Our customer runs a power station whose thick-walled rooms must be mapped and checked for dose rate before people go in. Radio does not get through the walls. We are an integrator and fit out each robot for one site, with instruments that change from job to job and are often moved during commissioning.

We need a wheeled, tethered survey robot with a sensor mast. It drives in from a safe doorway, sends back pictures, a room map and dose rates, and returns the way it came. The tether must lie still on the floor behind it, not be dragged round corners, and must be taken in again on the way back. The robot also carries four of the customer's radio relays, which staff in gloves take off by hand and stand on the floor along the route.

It works indoors on concrete and painted floors, in dust, at 5 to 35 °C, and is wiped down with damp cloths. Dose rates are low enough for ordinary electronics. Two people lift it from a van.

| Need | Target or limit |
|---|---|
| Output | 10 a year |
| Build cost, sensors included | at most €18,000 each, one-off costs spread over the first ten |
| Width, height, length, all fitted | at most 650, 1,000, 900 mm |
| Turning round | in a 1.2 m corridor |
| Mass without extra payload | at most 45 kg |
| Extra instrument on top | 5 kg |
| Speed | at least 0.9 m/s |
| Ramps | 10°, held with power off |
| Clearance under the body | at least 60 mm |
| Running time | 2 h a charge |
| Tethered run | at least 80 m |
| Camera height | at least 750 mm |
| Relays, four | 54 x 30 x 134 mm, 160 g; pull-off at most 40 N, no tools |
| Emergency stop | ISO 13850 |

# The design

**What the brief asks in numbers**

I budget 35 kg. The sum of the pieces comes nearer 40.4 kg, so I size for 45.4 kg with payload: 445 N in all, 111 N a wheel if evenly shared. The worst cases are a turn on the spot, and the whole weight landing on one wheel.

**Design decisions**

1. **Turning in a corridor: four driven wheels, skid steer.** Steered wheels on a 400 mm wheelbase at 30° lock need a circle of 2 x 400 / sin 30° = 1.6 m. Skid steering turns about the middle. The furthest point, the end of the tether boom, sweeps a circle of 0.99 m.

2. **Wheel torque.** In a turn at friction 0.8, each tyre's 89 N acts against its slip. The part to be driven is 89 x 400 / √(400² + 476²) = 57 N, or 7.1 N m at 125 mm radius. A 10° ramp needs only 2.4 N m. A 100 W motor with a 36:1 planetary gearbox gives 0.32 x 36 x 0.75 = 8.6 N m, rated 8.5 with 15 peak, at 83 rpm.

3. **Holding with power off.** The gearbox can be driven backwards, so each motor has a 0.5 N m spring brake: 18 N m at the wheel. The tyre slips first, at 11 N m.

4. **Keeping wheel loads out of the gearbox.** A wheel on the 12 mm gearbox shaft, 54 mm out, would bend it to 445 x 54 / 170 = 141 MPa and load its bearings with every kerb. Instead a 20 mm axle in 42CrMo4 runs in two 6004 bearings, 25 mm between centres, and a jaw coupling passes torque only. The outer bearing takes 445 x 54 / 25 = 961 N. The axle sees 445 x 29 / 785 = 16 MPa there. If the wheel lands scrubbing sideways at friction 0.8, another 356 N at 125 mm radius raises these to about 2,700 N, of the 6004's static 5,000 N, and 73 MPa. Tripled for notches, that is half the 450 MPa or so that quenched and tempered 42CrMo4 bears in fatigue.

5. **Body width from two drives in line.** Left and right drives lie end to end with 6 mm between their brakes, which makes the body 368 mm wide and the robot 558 mm over its tyres. Right-angle gearboxes would shorten this but cost more, and the 650 mm limit doesn't ask for it.

6. **A folded tub, closed against dust.** The body is a 2.5 mm 5052 aluminium tub with welded end walls. A base of profiles and panels would have a seam to seal at every panel. Foam gaskets close on 1 mm shims, so screws clamp on metal. A fan draws air through a filter, and lip seals guard the axles.

7. **Instruments that move: a slotted frame.** A welded tube frame would be lighter but fixes every instrument's place. The 20 mm slotted profile in 6063 takes nuts anywhere, and the integrator can rearrange it with a hex key. A 40 x 20 mm fixed mast puts the camera at 861 mm, so no lifting mast is needed.

8. **Tether: fibre, with the reel on board.** A reel at the doorway would drag the tether: four right-angle corners at friction 0.4 multiply the pull by e^(0.4 x 2π) = 12. On board, 80 m of 6 mm copper cable would fill a 120 mm core, 90 mm wide, to 235 mm across. Seven layers of 3 mm fibre cord hold 84 m at 162 mm, and the 182 mm flanges leave room for an eighth, which makes 98 m; the two ends use the rest of a 100 m cord.

9. **Reel drive.** At 1.09 m/s the bare core turns at 169 rpm; the belted gearmotor gives 240. A 3 N pull, multiplied by up to 1.65 in the guide (an estimate), needs 3 x 1.65 x 0.084 = 0.42 N m of the 0.7 available. A slip hub at 1 N m limits the pull at the drum to 16 N. A rotary joint carries the light out through the shaft.

10. **Even winding close to the eye.** The upper eye stands 94 mm along the axis from the lowest turn and, square to the axis, only 114 to 127 mm from where the cord leaves the drum. A fixed eye would pull the cord 37 to 40° sideways and pile it up. A self-reversing screw, belted 32:60 to the reel shaft, moves a fairlead 6 x 32 / 60 = 3.2 mm a turn. It keeps step when the hub slips or the reel is wound by hand.

11. **Laying the cord clear of the wheels.** A 270 mm boom carries a sheave and hose that drop the cord over 100 mm behind the rear tyres. The sheave turns it at ten cord diameters' radius. Magnets in the sheave meter the length, so pay-out follows the wheels.

12. **Relays for gloved hands.** A bare relay stands on 54 x 30 mm and tips easily. Each goes in a tube with a 69 mm foot, which snaps sideways into a cup, whichever way it is turned.

13. **Energy and stopping.** A 25.6 V, 20 Ah pack holds 512 Wh, or 2.5 h at 200 W. The stop button opens two channels: motor contactor, safe torque off, reel and brake coils all drop, while the computer stays on.

14. **Cables.** Motor leads run low, under the cross members, and most signal leads above. Payload leads enter through split frames that pass fitted plugs. The computer's sockets are all taken, so a two-port USB hub on the mast joins both cameras to one lead. With their lamps they draw 2 x (1 + 2) = 6 W of the 7.5 W that its port gives.

**Making ten a year**

- Fifteen different nylon shapes, at perhaps €5,000 a mould over ten robots, would take €7,500 of each €18,000. They are printed from PA12 powder, which needs no tool.
- Sheet parts: 5052, laser-cut, folded at a radius of one thickness, mostly powder coated.
- Frame: sawn profile, counterbored so that screw heads bear on the core.
- Housings, bells and hubs: turned 6061, with concentric fits bored in one chucking. Axle bearing seats are ground.
- Reel flanges: laser-cut acetal. Relay tubes: PVC pipe.
- Bought: wheels, gearmotors, brakes, bearings, seals, belts, reversing screw, rotary joint, battery, sensors and boxed electronics.

**Assembly and service**

1. Press the nuts into the sheets, weld the tub, coat it.
2. Fit floor electronics, fan and filters.
3. Lower in each gearmotor on its bell and hang it on two M4 screws. Bolt the axle unit on from outside, then hub and wheel.
4. Fit mudguards, trays, battery, control panel and rear cover.
5. Build frame, mast and reel drive, bolt the deck under them, and screw the deck down.
6. Add sensors and boom, plug in through the service opening, close the lid.
7. Slide on the wound spool, snap in the relays and thread the cord.

A wheel comes off inflated after four screws, the spool after one set screw, once its fibre plug and the cord are out. The battery needs eight cover screws, so it is normally charged in place.

**Check against the brief**

- Output: met; nothing needs a mould.
- Cost: not costed, so not shown. Printed nylon, sawn profile, folded sheet and bought drives keep one-off costs down; quotes must be added up before release.
- Width, height, length: met at 558, 898 and about 815 mm.
- Turning: met, 0.99 m. With the cord out the robot must back home along it. The front camera alone would leave it blind that way, and it could back into staff at the relays, so a second camera with a lamp looks rearward from the mast.
- Mass: met by estimate, about 40 kg; that is 15% over my own budget. To be weighed.
- Lifting by two: about 20 kg each; grips must still be marked on the frame.
- Payload: met for weight, on the service lid. Its 2 mm sheet bows about 0.4 mm under 50 N (0.0127 x 50 x 180² / 51,300); the deck's own sag is to be tested. The lid has no fixings, so the instrument is bracketed to the lower rails' slots. One Ethernet port is free for it, but no fused supply; an outlet must be added.
- Speed: met, 1.09 m/s.
- Ramp: met, driving and braked.
- Clearance: met, 75 mm under the floor's screw ends.
- Running time: met by calculation at 200 W: 121 W for computer, brakes, 12 V units, fan and tail lights, the rest for driving and reel, to be measured.
- Tethered run: met, 98 m on the reel.
- Cord lying still: open. It grips the floor at 0.0075 x 9.81 x 0.4 = 0.03 N/m, so a 3 N pull can shift 100 m. The take-up pull must come down.
- Camera: met, 861 mm.
- Relays: four carried; pull-off estimated at 17 to 30 N, to be tested.
- Emergency stop: not met yet. The operator's station needs its own stop button with a safety-rated link to the stop relay, and the red start button must become white (IEC 60204-1).
- Pictures, map and dose rates sent back, dust, wiping and temperature: to be tested.

Trade-offs I accept: grippier floors draw on the motors' peak torque. Each hoop post hides about 10° of the lidar's view, the mast about 7°, and two antennas 3 to 4° each. The reel's rim reaches the lidar's mid-height, 625 mm, and hides the floor behind the robot from it. The reel has no brake; after a stop only gear friction holds it, and its run-on must be worked out. After a spool change the fairlead must be lined up by hand, and its carriage is a wear part.

design.py (build123d, millimetres) builds the pieces and their assembly, and ends with product, the parts list, where each made piece names the folder of its shop programs. Its other words: bodies: what moves as one, the first standing still; joins: how the copies of a body hold; joints: a tree, each at 0 in the pose drawn; couples: gears, screws, belts and cables; rolls: how it runs on the floor; cables: drawn only; order: each copy with the way it comes from, and how far; show: about six seconds of the product at work; along: threaded on before the wire is fixed; carries: the load of its use; yearly: how many are made in a year; spec: the ratings, loads, sizes and flows of such a product; drives: what moves each axis; tools: tool points with their payload. Part 1 of 5:

FILE: design.py
"""Tethered survey robot: a four-wheel skid-steer base under a profile frame with mast, lidar, fibre reel and radio relays.

x points right, y forward and z up, from the floor under the middle of the rear axle.
"""

import math

from build123d import *


UP, DOWN, RIGHT, LEFT, AHEAD, BACK = (0, 0, 1), (0, 0, -1), (1, 0, 0), (-1, 0, 0), (0, 1, 0), (0, -1, 0)
SIDES = (-1, 1)
ON_BASE = (Align.CENTER, Align.CENTER, Align.MIN)
UNDER_TOP = (Align.CENTER, Align.CENTER, Align.MAX)


def polar(radius, angle):
    return radius * math.cos(math.radians(angle)), radius * math.sin(math.radians(angle))


def circle(d, count, start=45):
    """Spots on a bolt circle."""
    return [polar(d / 2, start + 360 * k / count) for k in range(count)]


def grid(xs, ys):
    return [(x, y) for x in xs for y in ys]


def about(centre, spots):
    return [(centre[0] + x, centre[1] + y) for x, y in spots]


def facing(point, way, x_way=None):
    """A place whose z points the given way."""
    return Location(Plane(origin=point, x_dir=x_way, z_dir=way))


FLIP = Rot(180, 0, 0)

# ---- Fasteners
PITCH = {3: 0.5, 4: 0.7, 5: 0.8, 6: 1, 8: 1.25}
CLEAR = {3: 3.4, 4: 4.5, 5: 5.5, 6: 6.6, 8: 9}  # ISO 273 medium
LOOSE_HOLE = 7  # for M5, where the holes lie across bends or welds
SHIM_D = {4: 8, 5: 10}  # DIN 988 rings in the gaskets, on which the screws clamp
CLINCH = {3: (4.2, 6.3, 1.5), 4: (5.4, 7.9, 2), 5: (6.4, 8.7, 2)}  # shank, body, height
INSERT_LONG = {3: 4, 4: 6, 5: 7}
STANDOFF_D, STANDOFF_LONG, WASHER_T = 4.2, 10, 1
EDGE = 0.5  # lead-in chamfers
EDGE_BREAK = 0.3  # on the cut edges of sheets and rails that are too large to tumble

# ---- Axes
WHEEL_D, WHEEL_W, TRACK = 250, 82, 476
WHEELBASE = 400
AXLE_Z = WHEEL_D / 2
REEL_TILT = 45
REEL = Pos(30, 188, 458) * Rot(REEL_TILT, 0, 0)  # z along the reel's axis, 0 on its cradle

# ---- Chassis
WALL, SKIN, GUARD_T = 2.5, 2, 1.5  # sheet thicknesses; the inner bend radius is one thickness
HALF_W, FLOOR_Z, DECK_Z, DECK_T = 184, 78, 333, 3
REAR_Y = -105
FRONT_Y = 515
FOAM_T, FOAM_GAP = 1.5, 1  # gaskets, free and squeezed
RIM_Z = DECK_Z - DECK_T - FOAM_GAP
RIM_W, DECK_LAND = 30, 12
DECK_SCREWS = grid((-165, 165), range(-85, 496, 116))
LID, LID_OPENING = (-118, 118, 287, 503), (-100, 100, 305, 485)  # over the fuses and the payload's sockets
LID_SCREWS = grid((-109, 109), (335, 455)) + grid((-65, 65), (296, 494))
ENTRY, ENTRY_HOLE, ENTRY_PITCH, ENTRY_SCREWS = (40, 147, 17), (24, 112), 22, [(0, -65), (0, 65)]  # split cable entry frame
ENTRY_ATS = grid((-104, 104), [190])
ENTRY_LEADS = [("head", "left probe", "lidar", "reel", "whip"), ("meter", "right probe", "spare", "antenna", "fibre")]
ENTRIES = {name: (x, y + (k - 2) * ENTRY_PITCH) for (x, y), names in zip(ENTRY_ATS, ENTRY_LEADS) for k, name in enumerate(names)}
MEMBER_YS, MEMBER_Z, MEMBER_W, MEMBER_H = (122, 475), 175, 50, 22
SIDE_GLAND, SIDE_GLAND_HOLE = (45, 282), 20.2  # y, z; M20 x 1.5, which passes an SMA plug
FAN_AT, OUTLET_AT = (-60, 255), (210, 208)  # x, z in the front wall; y, z in the right wall
FAN_SIZE, FAN_T, FAN_BORE, FAN_FLANGE, FILTER_T = 80, 25, 76, 4, 5
FAN_SCREWS = grid((-35.75, 35.75), (-35.75, 35.75))  # 80 mm fan
REAR = facing((0, REAR_Y, 0), BACK, RIGHT)  # outer face of the rear wall: x right, y up
FRONT = facing((0, FRONT_Y - SKIN, 0), BACK, RIGHT)  # inner face of the front wall
FAN_TURN = 45  # so that the fan's screws miss the filter's
FAN_PLACE, FAN_NUTS = FRONT * Pos(*FAN_AT) * Rot(0, 0, FAN_TURN), about(FAN_AT, circle(2 * math.hypot(*FAN_SCREWS[0]), 4, 45 + FAN_TURN))

# ---- Rear cover and control panel, as x0, x1, z0, z1
COVER, COVER_DEEP = (-152, 85, 80, 302), 27
COVER_X = (COVER[0] + COVER[1]) / 2
HATCH = (-136, 69, 172, 293)
BAR_W, BAR_DEEP, JAMB_DEEP = 10, COVER_DEEP - SKIN, 20
SILL_Z, SILL_LONG = 86, 228
SILL_FRONT_XS = [47.5 * k for k in range(-2, 3)]
SILL_BACK_XS, SILL_BACK_UP, SILL_H = (-71, 71), 7, 16
JAMB_XS = (COVER[0] + SKIN + BAR_W / 2, COVER[1] - SKIN - BAR_W / 2)
JAMB_Z, JAMB_LONG, JAMB_BACK_ZS = 196, 100, (208, 247)
LEFT_SCREW_ZS, JAMB_SIDE_OUT = (234, 280), 10
RIGHT_SCREW_ZS = (260,)  # a driver passes between the panel's controls
JAMB_SIDE_ZS = LEFT_SCREW_ZS + RIGHT_SCREW_ZS
COVER_SIDE_SCREWS = [facing((x, z, JAMB_SIDE_OUT), way) for x, way, zs in zip(COVER, (LEFT, RIGHT), (LEFT_SCREW_ZS, RIGHT_SCREW_ZS)) for z in zs]
HANDLE_SPAN, HANDLE_HIGH, HANDLE_D, HANDLE_OUT = 136, 46, 12, 11
HANDLE_LEAN = 25  # rearward, for the fingers
PANEL = (88, 183, 80, 301)
PANEL_WINDOW = [(101, 140), (177, 140), (177, 184), (167, 194), (167, 217), (170, 222), (170, 256), (167, 261), (167, 297), (101, 297)]
PANEL_SCREWS = [(175, z) for z in (102, 211, 270)]
PANEL_STUDS = [(94, z) for z in (112, 280)]
CONTROL_HOLE, CONTROL_DEEP = 22.3, 47  # IEC 60947-5-1
STOP_AT, START_AT, SELECTOR_AT, BREAKER_AT = (135, 281), (117, 239), (153, 239), (135, 203)
KEY_AT = (167, 167)
STOP_PLATE, STOP_PLATE_T = (95, 169, 260, 298), 1
RELEASE_AT, CHARGE_AT, FITTING_D = (-167, 108), (-167, 158), 24
M12_HOLE, M16_HOLE = 12.2, 16.2

# ---- Mudguards and tail lights
GUARD_Z, GUARD_SLOPE, GUARD_W, GUARD_FLANGE = 329.5, 14, 68, 31.5
GUARD_REAR = -108
GUARD_FRONT = WHEELBASE - GUARD_REAR
SKIRT_SLOPE, SKIRT_H, SKIRT_END_H, SKIRT_RUN, SKIRT_R = 80, 62, 16, 170, 6
GUARD_SCREWS = [(y, 308) for y in range(-40, 441, 160)]
ROD_ANTENNAS = [(16, -10), (49, -70)]  # down the slope, y
ROD_LONGS, SMA_HOLE, N_HOLE = (158, 170), 6.5, 16.2
LIGHT_AT, LIGHT_LONG, LIGHT_H, LIGHT_T, LIGHT_DROP, LIGHT_BOW = 39, 76, 15, 6, 15, 90
LIGHT_NOSE, HOLDER_H, HOLDER_TAB = 17, 25.5, (50, 24, 9)
LIGHT_RIB, LIGHT_FOOT, LIGHT_SEAT = 0.8, 1.4, 68  # the strip's foot hooks into a channel with closed ends
LIGHT_SCREWS = [(-17, 14), (17, 14)]  # from the light's middle and the mudguard's rear edge
GUARDS = {s: Pos(s * HALF_W, 0, GUARD_Z) * Rot(0, s * GUARD_SLOPE, 0) for s in SIDES}  # top faces

# ---- Wheel drive; z runs outward from the side wall's outer face
DRIVES = {f"{end} {hand}": facing((s * HALF_W, y, AXLE_Z), (s, 0, 0), UP) for end, y in (("rear", 0), ("front", WHEELBASE)) for hand, s in (("left", -1), ("right", 1))}
WHEEL_Z = TRACK / 2 - HALF_W
WHEEL_BEARING = (20, 27, 42, 12)  # 6004: bore, between the rings, outside, width
BEARING_ZS = (-6, 19)
PAPER_T = 0.5
HOUSING_D, HOUSING_NOSE = 56, 41.5
FLANGE_D, FLANGE_T, FLANGE_SCREWS = 82, 6, circle(68, 4)
SPIGOT_D, SPIGOT_END, SPIGOT_PLAY, SPIGOT_HOLE = 50, -12, 0.05, 50.8
BORE_GROOVE_D, BORE_GROOVE_W, BORE_CLIP_T = 44.5, 1.85, 1.75  # DIN 472 42 x 1.75
SLEEVE_D, SEAL_D, SEAL_W = 25, 35, 7  # DIN 3760 25 x 35 x 7 on a hardened ring
AXLE_D, AXLE_COLLAR_D, STUB_D, SEAT_TIGHT, SLIP = 20, 25, 12, 0.01, 0.03  # bearing seats k6
STUB_END, STUB_ROOT, AXLE_TAP = -25.5, -7, 18
HUB_KEY, HUB_KEY_Z = (6, 25, 3.5, 2.8), 59  # DIN 6885 A: width, length, depth in shaft and hub
STUB_KEY, STUB_KEY_Z = (4, 16, 2.5, 1.8), -16.5  # DIN 6885 A
HUB_Z, HUB_END, HUB_FLANGE_D, HUB_D, RIM_T = 43.5, 76, 78, 40, 2
AXLE_END = HUB_END - 1  # the end screw clamps hub, sleeve and bearing against the collar
HUB_WASHER_T = 4  # it carries the end screw's preload across the hub's bore
SLEEVE_Z = BEARING_ZS[1] + WHEEL_BEARING[3]
HUB_FACE = WHEEL_Z - RIM_T
WHEEL_SCREWS, RIM_BOLTS, HUB_WINDOW_D = circle(62, 4), circle(58, 4, 0), 13  # the rim's nuts lie in the hub's windows
RIM_D, RIM_WIDE, RIM_LIP = 100, 55, 11  # 4 inch split rim
TREAD_PITCHES, TREAD_ROWS, TREAD_SWING, TREAD_GROOVE, TREAD_DEEP, CROWN_R = 54, (-22, -7.5, 7.5, 22), 1.8, 2.6, 3, 55
COUPLING_D, COUPLING_HUB, COUPLING_GAP = 30, 18.5, 13  # jaw coupling size 14
GEAR_Z, GEAR_D, GEAR_LONG, GEAR_PILOT, GEAR_SHAFT, GEAR_RATIO = -64, 52, 55, 32, 25, 36
GEAR_SCREWS = circle(40, 4, 0)
BELL_FLOOR, BELL_FLANGE_T = 5, 10
BELL_SCREWS, BELL_SCREW_HOLE, BELL_HEAD_HOLE = circle(68, 2, 90), 4.3, 7.5  # the bell's own screws, whose heads clock the housing
BELL_SIGHT_D, BELL_SIGHT_Z = 20, STUB_ROOT - COUPLING_HUB - COUPLING_GAP / 2
MOTOR_D, MOTOR_LONG, ENCODER_LONG, MOTOR_SHAFT = 60, 40, 8, 6
MOTOR_END = -GEAR_LONG - MOTOR_LONG
BRAKE_D, BRAKE_LONG, BRAKE_SCREWS = 48, 14, circle(40, 3, 90)

# ---- Battery and electronics
BATTERY, BATTERY_Y, PAD_T, STRAP_W, STRAP_T = (180, 180, 108), 4, 3, 25, 1.5
BATTERY_TRAY_W, BATTERY_TRAY_SIDE, BATTERY_TRAY_LIP, BATTERY_TRAY_FRONT = 188, 25, 24, 120
BATTERY_WINDOWS, BATTERY_WINDOW = about((0, BATTERY_Y), grid((-45, 45), (-39, 39))), (64, 60)
BATTERY_STOP_XS, BATTERY_STOP_H, RELIEF_W = (24, 46), 22, 2.5
STRAP_SLOTS, STRAP_SLOT = about((0, BATTERY_Y), [(0, s * (BATTERY[1] / 2 + STRAP_T)) for s in SIDES]), (STRAP_W + 5, 4)
BATTERY_TRAY_SCREWS = [(COVER_X + s * 60, MEMBER_YS[0] - 10) for s in SIDES]
BATTERY_LIP_SCREWS = [(COVER_X + s * 60, 160) for s in SIDES]
TRAY, TRAY_Z = (-150, 150, 124, 495), MEMBER_Z + SKIN
TRAY_SCREWS = grid((-135, 135), [y + 10 for y in MEMBER_YS])
TRAY_GROMMETS, TRAY_GROMMET_D = [(18, 225), (18, 280)], 40
WINDOW_LAND = 6  # of the tray under the edge of each unit
EAR, EAR_T, SOCKET_H, SOCKET_PITCH = 12, 3, 8, 13
UNITS = {  # size, place, sockets
    "Stop relay": ((70, 40, 60), (-95, 165, TRAY_Z), 8),
    "Contactor": ((54, 45, 55), (-7, 165, TRAY_Z), 6),
    "Fuse block": ((90, 55, 35), (60, 340, TRAY_Z), 10),
    "Converter": ((74, 60, 32), (92, 172, TRAY_Z), 5),
    "Lidar interface": ((64, 36, 24), (100, 228, TRAY_Z), 3),
    "Ethernet switch": ((100, 55, 28), (-80, 338, TRAY_Z), 6),
    "Fibre converter": ((60, 45, 22), (100, 277, TRAY_Z), 3),
    "Computer": ((140, 110, 50), (-66, 423, TRAY_Z), 7),
    "Router": ((104, 90, 30), (84, 425, TRAY_Z), 8),
    "Motor controller": ((96, 90, 28), (90, WHEELBASE / 2, FLOOR_Z + WALL), 10),
    "Inertial sensor": ((30, 36, 16), (0, WHEELBASE / 2, FLOOR_Z + WALL), 1),
}
FLOOR_UNITS = [("Motor controller", -1), ("Motor controller", 1), ("Inertial sensor", 1)]
TRAY_UNITS = [(name, 1) for name, (_, at, _) in UNITS.items() if at[2] == TRAY_Z]
BOARD, BOARD_T, BOARD_AT = (130, 90), 1.6, (-78, 250)
BOARD_Z = MEMBER_Z + STANDOFF_LONG
BOARD_SCREWS, BOARD_HOLE = grid((-60, 60), (-40, 40)), 3.2
BOARD_PLUGS = {"supply": (-46, -38), "stop": (-30, -38), "panel": (-11, -38), "left light": (7, -38), "right light": (20, -38),
               "rear left brake": (33, -38), "rear right brake": (46, -38), "front right brake": (58, -24), "front left brake": (58, -12), "meter": (56, 4),
               "computer": (-42, 38), "can": (-23, 38), "reel": (0, 38), "fan": (30, 38), "release": (46, 38)}


def unit_screws(units):
    """Screw spots of boxed units: one in each ear."""
    return [(side * UNITS[name][1][0] + s * (UNITS[name][0][0] + EAR) / 2, UNITS[name][1][1]) for name, side in units for s in SIDES]


# ---- Frame of 20 series profile, slot 6
CELL, SLOT, LIP, SLOT_ROOM, SLOT_DEEP, WEB, CORE_D, CORNER_R, END_TAP = 20, 6.2, 1.6, 11, 6.1, 1.5, 4.2, 1, 18
RAIL_X, LOW_Z, HIGH_Z, HOOP_TOP = 138, DECK_Z + CELL / 2, 507, 700
RAIL_REAR = -90
RAIL_FRONT = 450
POST_YS, HOOP_Y = (-10, 440), 280  # the front posts
BAR_YS = (HOOP_Y, 410)  # the front bar
SEAT_D, SEAT_DEEP = 9, 6.5  # counterbores, so that each screw head bears on the core next to its joint
INNER_W, POST_LONG, HOOP_LONG = 2 * RAIL_X - CELL, HIGH_Z - LOW_Z - CELL, HOOP_TOP - HIGH_Z - 1.5 * CELL
BEAM_Y, BEAM_Z = POST_YS[0], 414
BEAM_FACE = BEAM_Y - CELL / 2
MAST_X, MAST_TOP, MAST_CAP_T = -87, 896, 2
PLATE_T, PLATE_LEG = 3, 60
UPRIGHT_OUT, WHIP_OUT, ANTENNA_PLATE_W, ANTENNA_SCREWS = 38, 48, 34, [(0, -9), (0, 9)]
UPRIGHT_Y, WHIP_Y, WHIP_LEAN, PROBE_Y = 35, 350, 5, 105
PROBE, PROBE_SCREWS, PROBE_PLUG_Z = (24, 44, 44), [(0, -30), (0, 30)], 32
LIDAR_D, LIDAR_Z, LIDAR_Y, LIDAR_PARTS = 103, 588, sum(BAR_YS) / 2, (16, 45, 16)  # base, window, cap
LIDAR_PLUG = 60
LIDAR_SCREWS, LIDAR_DOWELS = circle(60, 4), [(-36, 0), (36, 0)]
LIDAR_BRACKET_W, LIDAR_BRACKET_SPAN, LIDAR_FOOT_XS, LIDAR_LAND = 90, 90, (-32, 32), 15
HEAD, HEAD_Z, HEAD_R, HEAD_WALL = (75, 56, 37), 861, 9, 3
HEAD_SCREW_Y, HEAD_LUG, HEAD_PLAY = -8.5, (5.5, 10, 14), 0.3
HEAD_SCREWS = [facing((s * HEAD[0] / 2, HEAD_SCREW_Y, -HEAD_LUG[2] + HEAD_LUG[1] / 2), (s, 0, 0)) for s in SIDES]  # from the shell's front edge
CAMERA_AT, LAMP_AT = (-12, 0), (16, 0)
HEAD_CABLE_OUT, HEAD_CABLE_HOLE, HEAD_PEG_D = 14, 16, 5.2  # the hole passes the camera's plug
HEADS = {end: facing((MAST_X, BEAM_Y + s * CELL / 2, HEAD_Z), (0, s, 0), (-s, 0, 0)) for end, s in (("front", 1), ("rear", -1))}
USB_HUB, USB_PLUG_Z, USB_PLUGS = (20, 44, 16), 10, [(-4.5, 1), (4.5, 1), (0, -1)]  # x, and up or down: front camera, rear camera, computer
HUB_PLACE = facing((MAST_X - CELL / 2, BEAM_Y + CELL / 2, 700), AHEAD, LEFT)

# ---- Reel; z along its axis from the cradle's upper face
REEL_D, REEL_FLANGE_T, REEL_WIDE, WINDING_D, TETHER_D = 182, 5, 90, 162, 3
REEL_Z, CORE_OD, CORE_WALL, CORE_FLOOR = 45, 120, 2.5, 5
REEL_TOP = REEL_Z + REEL_WIDE + 2 * REEL_FLANGE_T
WINDOWS, WINDOW_RS, WINDOW_ANGLE, WINDOW_START = 12, (67, 85), 20, 18
CORE_SCREWS = [polar(53, angle) for angle in (97, 225, 315)]
YARN_SCREW = (-42, 4)  # clamps the aramid yarn of the tether's inner end
COUPLER_AT, COUPLER_HOLE = (-25, -18), (26, 10)  # LC quad adapter, IEC 61754-20
COUPLER_PORTS = [(k - 1.5) * 6.25 for k in range(4)]
COUPLER_SCREWS, COUPLER_SCREW_HOLE, COUPLER_FLANGE_T = [(-15.35, 0), (15.35, 0)], 2.3, 3
FIBRE_WAY, CORE_SLOT_Z = 12, 30  # the ways pass an LC plug
GRIP_ENDS, GRIP_H, GRIP_BOSS = [(CORE_SCREWS[0], 24), ((74, 4), 11)], 16, 4  # middle and radius of each end
REEL_BEARING, REEL_BEARING_ZS = (15, 20.4, 32, 9), (-39, -14)  # 6002
REEL_HOUSING_D, REEL_HOUSING_END, REEL_SPIGOT, REEL_THROAT, REEL_CAP_T = 54, -39.1, 32, 27, 8
REEL_HOUSING_SCREWS, JOINT_SCREWS = circle(43, 4), circle(36, 2, 0)
SHAFT_D, SHAFT_BORE, SHAFT_COLLAR_D, SHAFT_ENDS, SHAFT_FLAT, SHAFT_FLAT_Z = 15, 10, 19, (-45, 55), 0.5, 2
JOINT_NOSE_D, DRIVE_PIN_D, DRIVE_PIN_Z, DRIVE_SLOT = 8, 3, -42.5, (4, 6)  # the rotary joint's rotor floats in the shaft
CLUTCH_TOP, WIND_BELT_W, BELT_PLAY, PULLEY_FLANGE_T = 24, 6, 0.6, 1.2
REEL_HUB_Z = CLUTCH_TOP + WIND_BELT_W + 2 * (BELT_PLAY + PULLEY_FLANGE_T)  # the hub seats on the level wind's pulley
REEL_HUB_D, REEL_HUB_FLANGE_D, REEL_HUB_FLANGE_T = 28, 58, 10
REEL_HUB_SET_Z = REEL_Z - REEL_HUB_FLANGE_T / 2
REEL_HUB_SCREWS = circle(46, 4)
BELT_PITCH, BELT_W, BELT_Z, BELT_SPAN, PULLEY_TEETH = 3, 9, 15.5, 71.9, (24, 30)  # HTD 3M, 225 long
REEL_MOTOR_AT, REEL_MOTOR_PILOT, PULLEY_SET_Z = (-BELT_SPAN, 0), 22, 6
REEL_MOTOR_SCREWS = circle(28, 4, 0)
CRADLE_XS, CRADLE_SCREW_XS, CRADLE_WINDOW = (-68, 72), (-50, 54), (-38, 42, 15, 100)

# ---- Level wind, behind the mast; z along its screw from the cradle's upper face, x toward the reel's axis
WIND_TURN, WIND_SPAN, WIND_TEETH = 16, 110.2, (60, 32)  # HTD 3M, 360 long; teeth on the screw and on the reel shaft
WIND_ON_REEL = Rot(0, 0, WIND_TURN) * Pos(-WIND_SPAN, 0)
WIND = REEL * WIND_ON_REEL
WIND_BELT_Z, WIND_SET_Z = (CLUTCH_TOP + REEL_HUB_Z) / 2, 20
WIND_SCREW_D, WIND_LEAD, WIND_STROKE, WIND_END_PLAY = 10, 6, REEL_WIDE - TETHER_D, 0.8
WIND_BUSH = (6, 8, 6, 12, 1)  # bore, outside, length, flange and its thickness
WIND_POST_Y, WIND_POST_LONG = 43, 146
WIND_BLOCK_T, WIND_BLOCK_NOSE, WIND_SOCKET_H, WIND_SOCKET_WALL, WIND_PLAY = 10, 8, 8, 3, 0.4
WIND_PEG_Y, WIND_PEG_D, WIND_LOCK_Y, WIND_TAKE_UP = 52.5, 4, 13, 4  # the lower block swings about its peg to tighten the belt
WIND_HEAD_Z = WIND_BLOCK_T + WIND_POST_LONG
WIND_NUT, WIND_NUT_SCREW_ZS, WIND_NUT_TAP = ((-15, 8), 18, 26), (-8, 8), 7  # from and to x, width, length
CARRIAGE_WALL, TONGUE_W, TONGUE_DEEP = 3, SLOT - 0.6, 4
FAIRLEAD_AT, FAIRLEAD_LOW, FAIRLEAD_RISE = (3, -40), REEL_Z + REEL_FLANGE_T + TETHER_D / 2, 5
FAIRLEAD_THROAT, FAIRLEAD_WALL, FAIRLEAD_SLIT = 4.5, 2.5, 2.5  # the cord is pressed in through the slit, so its plug needn't pass
FAIRLEAD_R, FAIRLEAD_FLARES = 10 * TETHER_D, (45, 60)  # degrees toward the reel and toward the eye
CARRIAGE = WIND * Pos(0, 0, FAIRLEAD_LOW + FAIRLEAD_RISE)
CRADLE_EAR = (-133, -90, -42, 28)  # in the reel's coordinates

# ---- Tether guide
EYE_D, EYE_WIRE, EYE_HIGH, EYE_SHANK = 27, 5, 16, 14
EYE_X, EYE_Z = 5, 463
EYE_PLATE, EYE_PLATE_GAP, EYE_PLATE_SILL = (-32, 32, 416, 478), 42, 440  # about EYE_X
EYE_PLATE_SCREWS, BRIDGE_SCREWS = [(s * 20, BEAM_Z + CELL / 2) for s in SIDES], [(s * 26.5, 472) for s in SIDES]
BRIDGE_W, BRIDGE_DEEP, BRIDGE_LOW, BRIDGE_T = 74, 14, 466, 7
BOOM_X, BOOM_LONG, BOOM_DROOP = 58, 270, 5
ANGLE_LEG, ANGLE_W, ANGLE_HOLE = 30, 18, 19
BOOM_Z = BEAM_Z - CELL / 2 + ANGLE_HOLE * math.tan(math.radians(BOOM_DROOP))
BOOM = Pos(BOOM_X, BEAM_FACE, BOOM_Z) * Rot(90 + BOOM_DROOP, 0, 0)  # z along the boom
HOSE_D, HOSE_BORE, HOSE_ZS, HOSE_Y, HOSE_SQUEEZE = 27, 19, (139, 407), -260, 1.6
SADDLE, SADDLE_SCREW_OUT = (17.5, 54, 22), 20
SHEAVE_D, SHEAVE_RIM_D, SHEAVE_W, SHEAVE_GROOVE_R = 20 * TETHER_D, 70, 12, 4.5  # behind the hose
SHEAVE_OUT, SHEAVE_DOWN, SHEAVE_PIN, SHEAVE_PLAY = 63, 12, (6, 20), 0.3  # ISO 7379 shoulder screw
MAGNETS, MAGNET, METER = circle(4 * SHEAVE_DOWN, 6, 0), (6, 3), (6, 10)  # poles alternate; they pass the cheek's free hole
HOSE_X = BOOM_X - CELL / 2 - SADDLE[0]
CLAMP_Z, CLAMP_D, CLAMP_H, CLAMP_SLIT, CLAMP_LUG, CLAMP_OUT, CLAMP_SCREW_UP = 164, 37, 26, 2, (-40, 10), 20, 18
CLAMP_LEG, CLAMP_EYE_DOWN, CLAMP_LEG_OUT = (-17, -10), 11, 22


def boom_z(y):
    return BOOM_Z - (BEAM_FACE - y) * math.tan(math.radians(BOOM_DROOP))


SHEAVE = facing((HOSE_X, HOSE_Y + SHEAVE_OUT, boom_z(HOSE_Y) - SHEAVE_DOWN), RIGHT, UP)


# ---- Relay canisters; z from the cup's underside
CAN_X, CAN_YS, CAN_D, CAN_WALL = 172, (-55, 235), 75, 2
CUP_D, CUP_H, CUP_FLOOR, CUP_PLAY = 80, 17, 3, 0.4
CAN_FOOT_D, CUP_ACCESS, CUP_ACCESS_D = 69, grid([-7], (-29, 29)), 11  # for the deck screws
CUP_BEAD_D, CUP_BEAD_PAST, CUP_ARM_ROOT, CUP_LUG, CUP_SCREW_YS = 6, 22, -18, (5, 40, 19), (-12, 12)  # the beads stand so many degrees past centre
FOOT_GROOVE_Z, FOOT_GROOVE_DEEP, FOOT_GROOVE_FLAT = 9.5, 2.5, 1.5  # all round, with flanks of 45 degrees
CAN_TUBE_ZS, CAN_CAP_D, CAN_CAP_T = (CUP_H + 2, 134), 77, 8
CAP_RING, CAP_GROOVE_W, CAP_GROOVE_DEEP = 3, 4, 2.5  # O-ring 65 x 3
CAN_LEAD_ANGLE, CAN_LEAD_LONG, CAN_LEAD_R = 20, 2.2, 0.2  # the O-ring's lead-in to ISO 3601-2
CAP_TAB = (20, 8, 4)  # for the thumb; it points forward
CAP_RING_Z, CAP_GROOVE_R = CAN_TUBE_ZS[1] - 3.5, CAN_D / 2 - CAN_WALL - CAP_GROOVE_DEEP
CAN_SPIGOT, CAN_PLAY, RELAY, RELAY_Z = 8, 0.6, (54, 30, 134), 5.5


# ======== Shared features

def outline(plane, corners, radius=0):
    with BuildSketch(plane) as sketch:
        Polygon(*corners, align=None)
        if radius:
            fillet(sketch.vertices(), radius)
    return sketch.sketch


def corners(box):
    x0, x1, y0, y1 = box
    return [(x0, y0), (x1, y0), (x1, y1), (x0, y1)]


def chamfered(half_section):
    """Corners are (radius, z); a third number chamfers that corner."""
    points = []
    for k, corner in enumerate(half_section):
        here = Vector(corner[:2])
        near = [Vector(half_section[(k + step) % len(half_section)][:2]) for step in (-1, 1)]
        points += [here + (other - here).normalized() * corner[2] for other in near] if len(corner) > 2 else [here]
    return points


def turned(*half_section, mode=Mode.ADD):
    revolve(outline(Plane.XZ, chamfered(half_section)), Axis.Z, mode=mode)


def rod(d, z0, z1, spots=((0, 0),), mode=Mode.ADD):
    with Locations(*[(x, y, (z0 + z1) / 2) for x, y in spots]):
        Cylinder(d / 2, abs(z1 - z0), mode=mode)


def bore(d, z0, z1, spots=((0, 0),)):
    rod(d, z0, z1, spots, Mode.SUBTRACT)


def drill(d, depth, places):
    """Holes that start at each place and run against its z."""
    with Locations(*places):
        Cylinder(d / 2, depth, align=UNDER_TOP, mode=Mode.SUBTRACT)


def block(xs, ys, zs, radius=0, mode=Mode.ADD):
    extrude(outline(Plane.XY.offset(min(zs)), corners((*sorted(xs), *sorted(ys))), radius), abs(zs[1] - zs[0]), UP, mode=mode)


def both(size):
    return -size / 2, size / 2


def folded(plane, path, t):
    """Section of folded sheet: path is one face, corner to corner, and the metal lies on its left."""
    points = [Vector(p) for p in path]
    ways = [(b - a).normalized() for a, b in zip(points, points[1:])]
    lefts = [Vector(-w.Y, w.X) for w in ways]
    other = [p + (a + b) * t / (1 + a.dot(b)) for p, a, b in zip(points, lefts[:1] + lefts, lefts + lefts[-1:])]
    with BuildSketch(plane) as sketch:
        Polygon(*points, *other[::-1], align=None)
        for k in range(1, len(points) - 1):
            outer, inner = (points[k], other[k]) if ways[k - 1].cross(ways[k]).Z > 0 else (other[k], points[k])
            fillet(sketch.vertices().sort_by_distance(outer)[0], 2 * t)
            fillet(sketch.vertices().sort_by_distance(inner)[0], t)
    return sketch.sketch


def across(y):
    """A section plane with x right and z up; it faces the rear."""
    return Plane.XZ.offset(-y)


# ======== Chassis

def make_tub():
    rear, front = REAR_Y + WALL, FRONT_Y - SKIN
    path = [(RIM_W - HALF_W, RIM_Z), (-HALF_W, RIM_Z), (-HALF_W, FLOOR_Z), (HALF_W, FLOOR_Z), (HALF_W, RIM_Z), (HALF_W - RIM_W, RIM_Z)]
    side_holes = lambda spots, sides=SIDES: [facing((s * HALF_W, y, z), (s, 0, 0)) for s in sides for y, z in spots]
    axles = [(0, AXLE_Z), (WHEELBASE, AXLE_Z)]
    with BuildPart() as tub:
        extrude(folded(across(rear), path, WALL), front - rear, AHEAD)
        drill(SPIGOT_HOLE, WALL, side_holes(axles))
        drill(CLEAR[6], WALL, side_holes([spot for axle in axles for spot in about(axle, FLANGE_SCREWS)]))
        drill(BELL_SCREW_HOLE, WALL, [drive * Pos(*spot) for drive in DRIVES.values() for spot in BELL_SCREWS])
        drill(CLEAR[5], WALL, side_holes(GUARD_SCREWS))
        drill(SIDE_GLAND_HOLE, WALL, side_holes([SIDE_GLAND]))
        drill(FAN_BORE, WALL, side_holes([OUTLET_AT], [1]))
        drill(CLINCH[4][0], WALL, side_holes(about(OUTLET_AT, FAN_SCREWS), [1]))
        bore(CLINCH[5][0], RIM_Z - WALL, RIM_Z, DECK_SCREWS)
        bore(CLINCH[4][0], FLOOR_Z, FLOOR_Z + WALL, unit_screws(FLOOR_UNITS))
    return tub.part


def make_rear_wall():
    with BuildPart() as wall:
        block(both(2 * HALF_W), (FLOOR_Z, RIM_Z), (-WALL, 0), 2 * WALL)
        block(HATCH[:2], HATCH[2:], (-WALL, 0), 4, Mode.SUBTRACT)
        extrude(outline(Plane.XY, PANEL_WINDOW, 2), WALL, DOWN, mode=Mode.SUBTRACT)
        bore(CLEAR[4], -WALL, 0, [*hatch_bar_screws(), *PANEL_STUDS])
        bore(CLEAR[5], -WALL, 0, BATTERY_LIP_SCREWS)
        bore(CLINCH[4][0], -WALL, 0, PANEL_SCREWS)
        bore(M16_HOLE, -WALL, 0, [RELEASE_AT])
        bore(M12_HOLE, -WALL, 0, [CHARGE_AT])
    return wall.part


def hatch_bar_screws():
    return grid(JAMB_XS, JAMB_BACK_ZS) + [(COVER_X + x, SILL_Z + SILL_BACK_UP) for x in SILL_BACK_XS]


def make_front_wall():
    with BuildPart() as wall:
        block(both(2 * HALF_W), (FLOOR_Z, RIM_Z), (-SKIN, 0), 2 * WALL)
        bore(FAN_BORE, -SKIN, 0, [FAN_AT])
        bore(CLINCH[4][0], -SKIN, 0, about(FAN_AT, FAN_SCREWS) + FAN_NUTS)
    return wall.part


def make_cross_member():
    half, reach = MEMBER_W / 2, HALF_W - WALL  # dressed to the folded tub; the welds' root gap is left off
    nuts = [(x, y - MEMBER_YS[0]) for x, y in BATTERY_TRAY_SCREWS + TRAY_SCREWS[::2]]
    with BuildPart() as member:
        extrude(folded(Plane.YZ, [(half, -MEMBER_H), (half, 0), (-half, 0), (-half, -MEMBER_H)], SKIN), reach, both=True)
        bore(CLINCH[5][0], -SKIN, 0, nuts)
    return member.part


def make_deck():
    with BuildPart() as deck:
        block(both(2 * HALF_W), (REAR_Y, FRONT_Y), (-DECK_T, 0), 4)
        bore(LOOSE_HOLE, -DECK_T, 0, DECK_SCREWS)
        bore(CLEAR[5], -DECK_T, 0, grid(both(2 * RAIL_X), POST_YS))
        block(LID_OPENING[:2], LID_OPENING[2:], (-DECK_T, 0), 12, Mode.SUBTRACT)
        bore(CLINCH[4][0], -DECK_T, 0, LID_SCREWS)
        with BuildSketch():
            with Locations(*ENTRY_ATS):
                RectangleRounded(*ENTRY_HOLE, 3)
        extrude(amount=-DECK_T, mode=Mode.SUBTRACT)
        bore(CLINCH[5][0], -DECK_T, 0, entry_screws())
    return deck.part


def entry_screws():
    return [spot for at in ENTRY_ATS for spot in about(at, ENTRY_SCREWS)]


def make_service_lid():
    with BuildPart() as lid:
        block(LID[:2], LID[2:], (0, SKIN), 12)
        bore(CLEAR[4], 0, SKIN, LID_SCREWS)
    return lid.part


def make_lid_gasket():
    with BuildPart() as gasket:
        block(LID[:2], LID[2:], (0, FOAM_T), 12)
        block(LID_OPENING[:2], LID_OPENING[2:], (0, FOAM_T), 12, Mode.SUBTRACT)
        bore(SHIM_D[4], 0, FOAM_T, LID_SCREWS)
    return gasket.part


def make_deck_gasket():
    with BuildPart() as gasket:
        block(both(2 * (HALF_W - WALL)), (REAR_Y, FRONT_Y), (0, FOAM_T), 4)
        block(both(2 * (HALF_W - RIM_W)), (REAR_Y + DECK_LAND, FRONT_Y - DECK_LAND), (0, FOAM_T), 4, Mode.SUBTRACT)
        bore(SHIM_D[5], 0, FOAM_T, DECK_SCREWS)
    return gasket.part


def make_rear_cover():
    """z = 0 is the edge of its flanges; the face is at COVER_DEEP."""
    x0, x1, y0, y1 = COVER
    relief = 2 * SKIN + 0.5
    with BuildPart() as cover:
        extrude(folded(across(y0), [(x1, 0), (x1, COVER_DEEP), (x0, COVER_DEEP), (x0, 0)], SKIN), y1 - y0 - relief, AHEAD)
        extrude(folded(Plane.YZ.offset(x0 + relief), [(y1, 0), (y1, COVER_DEEP), (y0, COVER_DEEP)], SKIN), x1 - x0 - 2 * relief, RIGHT)
        bore(CLEAR[4], BAR_DEEP, COVER_DEEP, [(COVER_X + x, SILL_Z) for x in SILL_FRONT_XS])
        drill(CLEAR[4], SKIN, COVER_SIDE_SCREWS)
        drill(CLEAR[5], SKIN, [facing((COVER_X + x, y1, HANDLE_OUT), AHEAD) for x in both(HANDLE_SPAN)])
    return cover.part


def make_cover_sill():
    with BuildPart() as sill:
        block(both(SILL_LONG), (-BAR_W / 2, SILL_H - BAR_W / 2), (0, BAR_DEEP))
        bore(4, 0, BAR_DEEP, [(x, 0) for x in SILL_FRONT_XS] + [(x, SILL_BACK_UP) for x in SILL_BACK_XS])
    return sill.part


def make_cover_jamb():
    with BuildPart() as jamb:
        block(both(BAR_W), (0, JAMB_LONG), (0, JAMB_DEEP))
        bore(4, 0, JAMB_DEEP, [(0, z - JAMB_Z) for z in JAMB_BACK_ZS])
        drill(4, BAR_W, [facing((BAR_W / 2, z - JAMB_Z, JAMB_SIDE_OUT), RIGHT) for z in JAMB_SIDE_ZS])
    return jamb.part


def make_cover_gasket():
    with BuildPart() as gasket:
        block(COVER[:2], COVER[2:], (0, FOAM_T), 2)
        block(HATCH[:2], (COVER[2] + SILL_H + 2, HATCH[3]), (0, FOAM_T), 4, Mode.SUBTRACT)
        bore(SHIM_D[4], 0, FOAM_T, hatch_bar_screws())
    return gasket.part


def make_control_panel():
    with BuildPart() as panel:
        block(PANEL[:2], PANEL[2:], (0, SKIN), 3)
        bore(CONTROL_HOLE, 0, SKIN, [STOP_AT, START_AT, SELECTOR_AT, BREAKER_AT])
        bore(M12_HOLE, 0, SKIN, [KEY_AT])
        bore(CLEAR[4], 0, SKIN, PANEL_SCREWS)
        bore(4, 0, SKIN, PANEL_STUDS)
    return panel.part


def make_panel_gasket():
    with BuildPart() as gasket:
        block(PANEL[:2], PANEL[2:], (0, FOAM_T), 3)
        extrude(outline(Plane.XY, PANEL_WINDOW, 2), FOAM_T, UP, mode=Mode.SUBTRACT)
        bore(SHIM_D[4], 0, FOAM_T, PANEL_SCREWS + PANEL_STUDS)
    return gasket.part


def make_stop_plate():
    with BuildPart() as plate:
        block(STOP_PLATE[:2], STOP_PLATE[2:], (0, STOP_PLATE_T), 1)
        bore(CONTROL_HOLE, 0, STOP_PLATE_T, [STOP_AT])
    return plate.part


def make_right_mudguard(brushed=True):
    """z = 0 is the sloping top face, and x runs down it from the chassis."""
    down = Vector(polar(1, GUARD_SLOPE - 90))
    skirt = Vector(polar(1, GUARD_SLOPE - SKIRT_SLOPE))
    edge = Vector(GUARD_W, 0)
    skirt_face = Plane((GUARD_W, 0, 0), (skirt.X, 0, skirt.Y), (-skirt.Y, 0, skirt.X))
    crosses = lambda e: abs(e.length - GUARD_T) < 0.01  # runs through the sheet
    with BuildPart() as guard:
        extrude(folded(across(GUARD_REAR), [edge + skirt * SKIRT_H, edge, (0, 0), down * GUARD_FLANGE], GUARD_T), GUARD_FRONT - GUARD_REAR, AHEAD)
        for y, run in ((GUARD_REAR, SKIRT_RUN), (GUARD_FRONT, -SKIRT_RUN)):
            extrude(outline(skirt_face, [(SKIRT_END_H, y), (SKIRT_H, y), (SKIRT_H, y + run)]), 2 * GUARD_T, both=True, mode=Mode.SUBTRACT)
            fillet(guard.edges().sort_by_distance(skirt_face.from_local_coords((SKIRT_END_H, y, -GUARD_T / 2)))[0], SKIRT_R)
        if brushed:
            cut_faces = [face for face in guard.faces() if any(map(crosses, face.edges()))]
            chamfer([e for face in cut_faces for e in face.edges() if not crosses(e)], EDGE_BREAK)
        drill(CLINCH[5][0], GUARD_T, [facing((down.X * (GUARD_Z - z), y, down.Y * (GUARD_Z - z)), (down.Y, 0, -down.X)) for y, z in GUARD_SCREWS])
        bore(SMA_HOLE, -GUARD_T, 0, ROD_ANTENNAS)
        bore(CLEAR[4], -GUARD_T, 0, about((LIGHT_AT, GUARD_REAR), LIGHT_SCREWS))
    return guard.part


def make_left_mudguard(brushed=True):
    right = make_right_mudguard(brushed)
    with BuildPart() as guard:
        mirror(right, Plane.YZ)
    return guard.part


def light_arc(proud, thick, long=LIGHT_LONG):
    """Plan of a band that follows the light's bow, its outside so far proud of the holder's nose."""
    with BuildSketch() as band:
        with Locations((0, LIGHT_BOW - LIGHT_NOSE)):
            Circle(LIGHT_BOW + proud)
            Circle(LIGHT_BOW + proud - thick, mode=Mode.SUBTRACT)
        Rectangle(long, 2 * LIGHT_NOSE, align=(Align.CENTER, Align.MAX), mode=Mode.INTERSECT)
    return band.sketch


def make_light_holder():
    """Origin: on the mudguard's top face, at its rear edge."""
    wide, long, thick = HOLDER_TAB
    with BuildPart() as holder:
        extrude(light_arc(0, 2 * LIGHT_NOSE), HOLDER_H, DOWN)
        fillet(holder.edges().filter_by(GeomType.CIRCLE).sort_by(Axis.Z)[-1], 5)
        extrude(Pos(0, 0, -LIGHT_DROP) * light_arc(1, 1 + LIGHT_T / 2, LIGHT_SEAT), LIGHT_H / 2, both=True, mode=Mode.SUBTRACT)
        extrude(Pos(0, 0, -LIGHT_DROP) * light_arc(LIGHT_FOOT - LIGHT_T / 2, LIGHT_FOOT, LIGHT_SEAT), LIGHT_H / 2 + LIGHT_RIB, both=True, mode=Mode.SUBTRACT)
        block(both(wide), (0, long), (-GUARD_T - thick, -GUARD_T))
        bore(5, -GUARD_T - thick, -GUARD_T, LIGHT_SCREWS)
        drill(5, LIGHT_NOSE, [facing((0, 0, -LIGHT_DROP - 1), AHEAD)])  # the strip's lead
    return holder.part


def make_battery_tray():
    """z = 0 is the underside of its floor; x = 0 its middle."""
    half, rear, stop = BATTERY_TRAY_W / 2, REAR_Y + WALL, BATTERY_Y + BATTERY[1] / 2 + SKIN
    relief = 2 * SKIN + 0.5
    with BuildPart() as tray:
        extrude(folded(across(rear + relief), [(-half, BATTERY_TRAY_SIDE), (-half, 0), (half, 0), (half, BATTERY_TRAY_SIDE)], SKIN), BATTERY_TRAY_FRONT - rear - relief, AHEAD)
        extrude(folded(Plane.YZ, [(0, SKIN), (rear, SKIN), (rear, -BATTERY_TRAY_LIP)], SKIN), half - relief, both=True)
        for x0, x1 in (sorted(s * x for x in BATTERY_STOP_XS) for s in SIDES):  # the tabs that the pack seats against
            block((x0 - RELIEF_W, x1 + RELIEF_W), (stop - 3 * SKIN, BATTERY_TRAY_FRONT), (0, SKIN), mode=Mode.SUBTRACT)
            extrude(folded(Plane.YZ.offset(x0), [(stop - 3 * SKIN, 0), (stop, 0), (stop, BATTERY_STOP_H)], SKIN), x1 - x0, RIGHT)
        bore(LOOSE_HOLE, 0, SKIN, about((-COVER_X, 0), BATTERY_TRAY_SCREWS))
        with BuildSketch():
            with Locations(*BATTERY_WINDOWS):
                RectangleRounded(*BATTERY_WINDOW, 8)
            with Locations(*STRAP_SLOTS):
                SlotOverall(*STRAP_SLOT)
        extrude(amount=SKIN, mode=Mode.SUBTRACT)
        drill(CLINCH[5][0], SKIN, [facing((x - COVER_X, rear, z - MEMBER_Z), BACK) for x, z in BATTERY_LIP_SCREWS])
    return tray.part


def make_battery_pad():
    with BuildPart() as pad:
        block(both(BATTERY[0] - 4), both(BATTERY[1] - 4), (0, PAD_T), 5)
    return pad.part


def make_electronics_tray():
    with BuildPart() as tray:
        block(TRAY[:2], TRAY[2:], (0, SKIN), 5)
        bore(LOOSE_HOLE, 0, SKIN, TRAY_SCREWS)
        bore(CLINCH[4][0], 0, SKIN, unit_screws(TRAY_UNITS))
        bore(STANDOFF_D, 0, SKIN, about(BOARD_AT, BOARD_SCREWS))
        bore(TRAY_GROMMET_D, 0, SKIN, TRAY_GROMMETS)
        for size, at in [UNITS[name][:2] for name, _ in TRAY_UNITS] + [((BOARD[0] - 20, BOARD[1] - 20), BOARD_AT)]:  # cooling windows
            block(*[[at[k] + edge for edge in both(size[k] - 2 * WINDOW_LAND)] for k in (0, 1)], (0, SKIN), 5, Mode.SUBTRACT)
    return tray.part


def make_control_board():
    with BuildPart() as board:
        block(both(BOARD[0]), both(BOARD[1]), (0, BOARD_T))
        bore(BOARD_HOLE, 0, BOARD_T, BOARD_SCREWS)
    return board.part


# ======== Wheel drive

def shaft_keyway(key, shaft_d, z):
    """A closed keyway on the +x side."""
    wide, long, deep, _ = key
    with BuildSketch(Plane((shaft_d / 2 - deep, 0, z), UP, RIGHT)) as slot:
        SlotOverall(long, wide)
    extrude(slot.sketch, wide, mode=Mode.SUBTRACT)


def hub_keyway(key, shaft_d, zs):
    block((0, shaft_d / 2 + key[3]), both(key[0]), zs, mode=Mode.SUBTRACT)


def housing_outside():
    """From the spigot's end to the nose."""
    spigot, top = (SPIGOT_D - SPIGOT_PLAY) / 2, PAPER_T + FLANGE_T
    return [(spigot, SPIGOT_END, EDGE), (spigot, PAPER_T), (FLANGE_D / 2, PAPER_T, EDGE), (FLANGE_D / 2, top, EDGE), (HOUSING_D / 2, top), (HOUSING_D / 2, HOUSING_NOSE, 1)]


def housing_inside():
    seat, shoulder = WHEEL_BEARING[2] / 2, BEARING_ZS[1] + WHEEL_BEARING[3]
    return [(seat, SPIGOT_END, EDGE), (seat, shoulder), (SEAL_D / 2, shoulder), (SEAL_D / 2, HOUSING_NOSE, EDGE)]

def make_bearing_housing():
    with BuildPart() as housing:
        turned(*housing_outside(), *housing_inside()[::-1])
        bore(BORE_GROOVE_D, BEARING_ZS[0] - BORE_GROOVE_W, BEARING_ZS[0])
        bore(CLEAR[6], PAPER_T, PAPER_T + FLANGE_T, FLANGE_SCREWS)
        bore(BELL_HEAD_HOLE, PAPER_T, PAPER_T + FLANGE_T, BELL_SCREWS)
    return housing.part


def make_housing_gasket():
    with BuildPart() as gasket:
        rod(FLANGE_D, 0, PAPER_T)
        bore(SPIGOT_D + 1, 0, PAPER_T)
        bore(CLEAR[6], 0, PAPER_T, FLANGE_SCREWS)
        bore(BELL_HEAD_HOLE, 0, PAPER_T, BELL_SCREWS)
    return gasket.part


def axle_outside(stock=0):
    """From the coupling's end to the wheel's; stock is left for grinding."""
    stub, seat, land, collar = (STUB_D - SLIP) / 2, (AXLE_D + SEAT_TIGHT) / 2 + stock, (AXLE_D - SLIP) / 2 + stock, AXLE_COLLAR_D / 2
    inner, outer = BEARING_ZS[0] + WHEEL_BEARING[3], BEARING_ZS[1]
    step = SLEEVE_Z - 1
    return [(stub, STUB_END, EDGE), (stub, STUB_ROOT), (seat, STUB_ROOT, 1), (seat, inner), (collar, inner), (collar, outer), (seat, outer), (seat, step), (land, step + 1), (land, AXLE_END, 1)]


def make_axle():
    core = (8 - PITCH[8]) / 2 + 0.025
    with BuildPart() as axle:
        turned((0, STUB_END), *axle_outside(), (4, AXLE_END), (4, AXLE_END - AXLE_TAP), (core, AXLE_END - AXLE_TAP), (core, AXLE_END - AXLE_TAP - 4), (0, AXLE_END - AXLE_TAP - 6))
        shaft_keyway(HUB_KEY, AXLE_D, HUB_KEY_Z)
        shaft_keyway(STUB_KEY, STUB_D, STUB_KEY_Z)
    return axle.part


def hub_outside():
    """From the outer end inward."""
    return [(HUB_D / 2, HUB_END, 1), (HUB_D / 2, HUB_FACE), (HUB_FLANGE_D / 2, HUB_FACE, EDGE), (HUB_FLANGE_D / 2, HUB_Z, EDGE)]


def hub_inside():
    return [(AXLE_D / 2, HUB_END, 0.3), (AXLE_D / 2, HUB_Z, 0.3)]


def make_wheel_hub():
    with BuildPart() as hub:
        turned(*hub_outside(), *hub_inside()[::-1])
        hub_keyway(HUB_KEY, AXLE_D, (HUB_Z, HUB_END))
        bore(6, HUB_Z, HUB_FACE, WHEEL_SCREWS)
        bore(HUB_WINDOW_D, HUB_Z, HUB_FACE, RIM_BOLTS)
    return hub.part


def bell_outside():
    """From the wall to the gearbox."""
    back = -WALL - BELL_FLANGE_T
    return [(FLANGE_D / 2, -WALL, EDGE), (FLANGE_D / 2, back, EDGE), (HOUSING_D / 2, back), (HOUSING_D / 2, GEAR_Z, EDGE)]


def bell_inside():
    floor = GEAR_Z + BELL_FLOOR
    return [(SPIGOT_D / 2, -WALL, EDGE), (SPIGOT_D / 2, floor), (GEAR_PILOT / 2, floor), (GEAR_PILOT / 2, GEAR_Z, 0.3)]


def make_motor_bell():
    with BuildPart() as bell:
        turned(*bell_outside(), *bell_inside()[::-1])
        bore(6, -WALL - BELL_FLANGE_T, -WALL, FLANGE_SCREWS)
        bore(4, -WALL - BELL_FLANGE_T, -WALL, BELL_SCREWS)
        drill(BELL_SIGHT_D, HOUSING_D / 2, [facing((HOUSING_D / 2, 0, BELL_SIGHT_Z), RIGHT)])
        bore(CLEAR[5], GEAR_Z, GEAR_Z + BELL_FLOOR, GEAR_SCREWS)
    return bell.part


# ======== Frame

def cores(cells):
    return [((k - (cells - 1) / 2) * CELL, 0) for k in range(cells)]


def profile_corners(cells):
    """Corners of the slotted section, anticlockwise, and of the hollow between two cells."""
    reach = CELL / 2 - WEB / math.sqrt(2)  # the diagonal webs bound each slot
    half = [(SLOT / 2, 0), (SLOT / 2, LIP), (SLOT_ROOM / 2, LIP), (SLOT_ROOM / 2, reach - SLOT_ROOM / 2), (reach - SLOT_DEEP, SLOT_DEEP)]
    slot = [Vector(-u, d - CELL / 2) for u, d in half] + [Vector(u, d - CELL / 2) for u, d in half[::-1]]
    row, rim = cores(cells), []
    for turn, middles in ((0, row), (90, row[-1:]), (180, row[::-1]), (270, row[:1])):
        rim += [Vector(middle) + p.rotate(Axis.Z, turn) for middle in middles for p in slot]
        rim.append(Vector(middles[-1]) + Vector(CELL / 2, -CELL / 2).rotate(Axis.Z, turn))
    neck, high, web = CELL / 2 - SLOT_ROOM / 2 - LIP, CELL / 2 - LIP, reach
    quarter = [(SLOT_DEEP, web - SLOT_DEEP), (neck, web - neck), (neck, high)]
    upper = quarter + [(-x, y) for x, y in quarter[::-1]]
    return [(p.X, p.Y) for p in rim], [upper + [(-x, -y) for x, y in upper]] * (cells - 1)


def cross_hole(way, z, sunk=True, x=0, half=CELL / 2):
    """Mouth, outward way, length through the profile, and whether it is counterbored."""
    return Vector(x, 0, z) + Vector(way) * half, Vector(way), 2 * half, sunk


def seat_depth(through):
    return through - CELL + SEAT_DEEP


def upper_rail_holes(outward):
    return [cross_hole(BACK, y - RAIL_REAR) for y in POST_YS] + [cross_hole(outward, y - RAIL_REAR, sunk=y != HOOP_Y) for y in BAR_YS]


BOOM_HOLE = cross_hole(polar(1, BOOM_DROOP - 90), INNER_W / 2 + BOOM_X, x=boom_z(BEAM_Y) - BEAM_Z)
HEAD_PEG_HOLE = cross_hole(AHEAD, HEAD_Z - BEAM_Z - CELL, sunk=False)  # for the pegs of both heads
PROFILES = {  # cells, length, tapped ends, cross holes, mitre of the first end; each lies along z from 0
    "lower_rail": (1, RAIL_FRONT - RAIL_REAR, 0, [cross_hole(AHEAD, y - RAIL_REAR, sunk=False) for y in POST_YS], 0),
    "left_upper_rail": (1, RAIL_FRONT - RAIL_REAR, 0, upper_rail_holes(LEFT), 0),
    "right_upper_rail": (1, RAIL_FRONT - RAIL_REAR, 0, upper_rail_holes(RIGHT), 0),
    "rear_post": (1, POST_LONG, 2, [cross_hole(RIGHT, BEAM_Z + z - LOW_Z - CELL / 2) for z in both(CELL)], 0),
    "front_post": (1, POST_LONG, 2, [], 0),
    "cross_bar": (1, INNER_W, 2, [], 0),
    "hoop_post": (1, HOOP_LONG, 1, [], 0),
    "hoop_bar": (1, INNER_W + 2 * CELL, 0, [cross_hole(RIGHT, RAIL_X + CELL / 2 + x) for x in both(2 * RAIL_X)], 0),
    "beam": (2, INNER_W, 2, [cross_hole(LEFT, INNER_W / 2 + MAST_X + x, half=CELL) for x in both(CELL)] + [BOOM_HOLE], 0),
    "mast": (2, MAST_TOP - BEAM_Z - CELL, 1, [HEAD_PEG_HOLE], 0),
    "boom": (1, BOOM_LONG, 1, [], BOOM_DROOP),
    "wind_post": (1, WIND_POST_LONG, 2, [], 0),
}


def profile(cells, long, tapped, cross_holes, mitre, brushed=False):
    rim, hollows = profile_corners(cells)
    with BuildPart() as bar:
        with BuildSketch(Plane.XY.offset(long)) as section:
            Polygon(*rim, align=None)
            fillet([v for v in section.vertices() if abs(v.X) + abs(v.Y) > (cells + 1) * CELL / 2 - 1], CORNER_R)
            for hollow in hollows:
                Polygon(*hollow, align=None, mode=Mode.SUBTRACT)
            with Locations(*cores(cells)):
                Circle(CORE_D / 2, mode=Mode.SUBTRACT)
        extrude(amount=-long - CELL)
        split(bisect_by=Plane(Rot(-mitre, 0, 0)), keep=Keep.TOP)
        if brushed:
            chamfer([edge for end in bar.faces().filter_by(Axis.Z) for edge in end.outer_wire().edges()], EDGE_BREAK)
        for z0, z1 in [(-1, END_TAP), (long - END_TAP, long)][:tapped]:
            bore(5, z0, z1, cores(cells))
        for mouth, way, through, sunk in cross_holes:
            drill(CLEAR[5], through + 2, [facing(mouth + way, way)])
            if sunk:
                drill(SEAT_D, seat_depth(through) + 1, [facing(mouth + way, way)])
    return bar.part


def make_lower_rail():
    return profile(*PROFILES["lower_rail"], brushed=True)


def make_left_upper_rail():
    return profile(*PROFILES["left_upper_rail"], brushed=True)


def make_right_upper_rail():
    return profile(*PROFILES["right_upper_rail"], brushed=True)


def make_rear_post():
    return profile(*PROFILES["rear_post"])


def make_front_post():
    return profile(*PROFILES["front_post"])


def make_cross_bar():
    return profile(*PROFILES["cross_bar"])


def make_hoop_post():
    return profile(*PROFILES["hoop_post"])


def make_hoop_bar():
    return profile(*PROFILES["hoop_bar"])


def make_beam():
    return profile(*PROFILES["beam"])


def make_mast():
    return profile(*PROFILES["mast"])


def make_boom():
    return profile(*PROFILES["boom"])


def make_mast_cap():
    with BuildPart() as cap:
        block(both(2 * CELL), both(CELL), (0, MAST_CAP_T), CORNER_R)
        rod(CORE_D - 0.4, -8, 0, cores(2))
        chamfer(cap.edges().group_by(Axis.Z)[0], EDGE)
    return cap.part


def make_corner_plate():
    low, high = -CELL / 2, PLATE_LEG - CELL / 2
    with BuildPart() as plate:
        extrude(outline(Plane.XY, [(low, low), (high, low), (high, CELL / 2), (CELL / 2, high), (low, high)], 1), PLATE_T)
        bore(CLEAR[5], 0, PLATE_T, [(0, 0), (CELL, 0), (2 * CELL, 0), (0, CELL), (0, 2 * CELL)])
    return plate.part


def antenna_plate(out):
    with BuildPart() as plate:
        block((-CELL / 2, out + ANTENNA_PLATE_W / 2), both(ANTENNA_PLATE_W), (0, PLATE_T), 4)
        bore(CLEAR[5], 0, PLATE_T, ANTENNA_SCREWS)
        bore(N_HOLE, 0, PLATE_T, [(out, 0)])  # N bulkhead
    return plate.part


def make_upright_plate():
    return antenna_plate(UPRIGHT_OUT)


def make_whip_plate():
    return antenna_plate(WHIP_OUT)


def make_lidar_bracket():
    """z = 0 is the lidar's seat."""
    leg, toe, foot = LIDAR_BRACKET_SPAN / 2, BAR_YS[1] - LIDAR_Y + CELL / 2, HIGH_Z + CELL / 2 + PLATE_T - LIDAR_Z
    with BuildPart() as bracket:
        extrude(folded(Plane.YZ, [(toe, foot), (leg, foot), (leg, 0), (-leg, 0), (-leg, foot), (-toe, foot)], PLATE_T), LIDAR_BRACKET_W / 2, both=True)
        bore(CLEAR[4], -PLATE_T, 0, LIDAR_SCREWS)
        bore(4.3, -PLATE_T, 0, LIDAR_DOWELS)
        extrude(outline(Plane.XZ, corners((*both(LIDAR_BRACKET_W - 2 * LIDAR_LAND), foot + LIDAR_LAND, -LIDAR_LAND)), 6), leg, both=True, mode=Mode.SUBTRACT)
        bore(LOOSE_HOLE, foot - PLATE_T, foot, grid(LIDAR_FOOT_XS, [y - LIDAR_Y for y in BAR_YS]))
    return bracket.part


def make_head_shell():
    """z runs out from the mast's face, y up."""
    wide, high, deep = HEAD
    with BuildPart() as shell:
        block(both(wide), both(high), (0, deep), HEAD_R)
        fillet(shell.edges().group_by(Axis.Z)[0], 3)
        block(both(wide - 2 * HEAD_WALL), both(high - 2 * HEAD_WALL), (HEAD_WALL, deep), HEAD_R - HEAD_WALL, Mode.SUBTRACT)
        turned((0, 0), (0, -4), (HEAD_PEG_D / 2, -4, EDGE), (HEAD_PEG_D / 2, 0))
        drill(CLEAR[3], HEAD_WALL, [Pos(0, 0, deep) * seat for seat in HEAD_SCREWS])
        bore(CLEAR[5], 0, HEAD_WALL, cores(2))
        drill(HEAD_CABLE_HOLE, HEAD_WALL, [facing((CAMERA_AT[0], -high / 2, HEAD_CABLE_OUT), BACK)])
    return shell.part


def make_head_lid():
    thick, wide, long = HEAD_LUG
    room = [size - 2 * HEAD_WALL - HEAD_PLAY for size in HEAD[:2]]
    with BuildPart() as lid:
        block(both(HEAD[0]), both(HEAD[1]), (0, HEAD_WALL), HEAD_R)
        chamfer(lid.edges().group_by(Axis.Z)[-1], 1)
        block(*map(both, room), (-3, 0), HEAD_R - HEAD_WALL)
        chamfer(lid.edges().group_by(Axis.Z)[0], EDGE)
        block(*[both(size - 4) for size in room], (-3, 0), HEAD_R - HEAD_WALL - 2, Mode.SUBTRACT)
        for s in SIDES:
            block((s * room[0] / 2, s * (room[0] / 2 - thick)), [HEAD_SCREW_Y + y for y in both(wide)], (-long, 0))
        drill(4, HEAD_WALL + HEAD_PLAY + thick, HEAD_SCREWS)
        bore(M16_HOLE, 0, HEAD_WALL, [CAMERA_AT, LAMP_AT])
    return lid.part
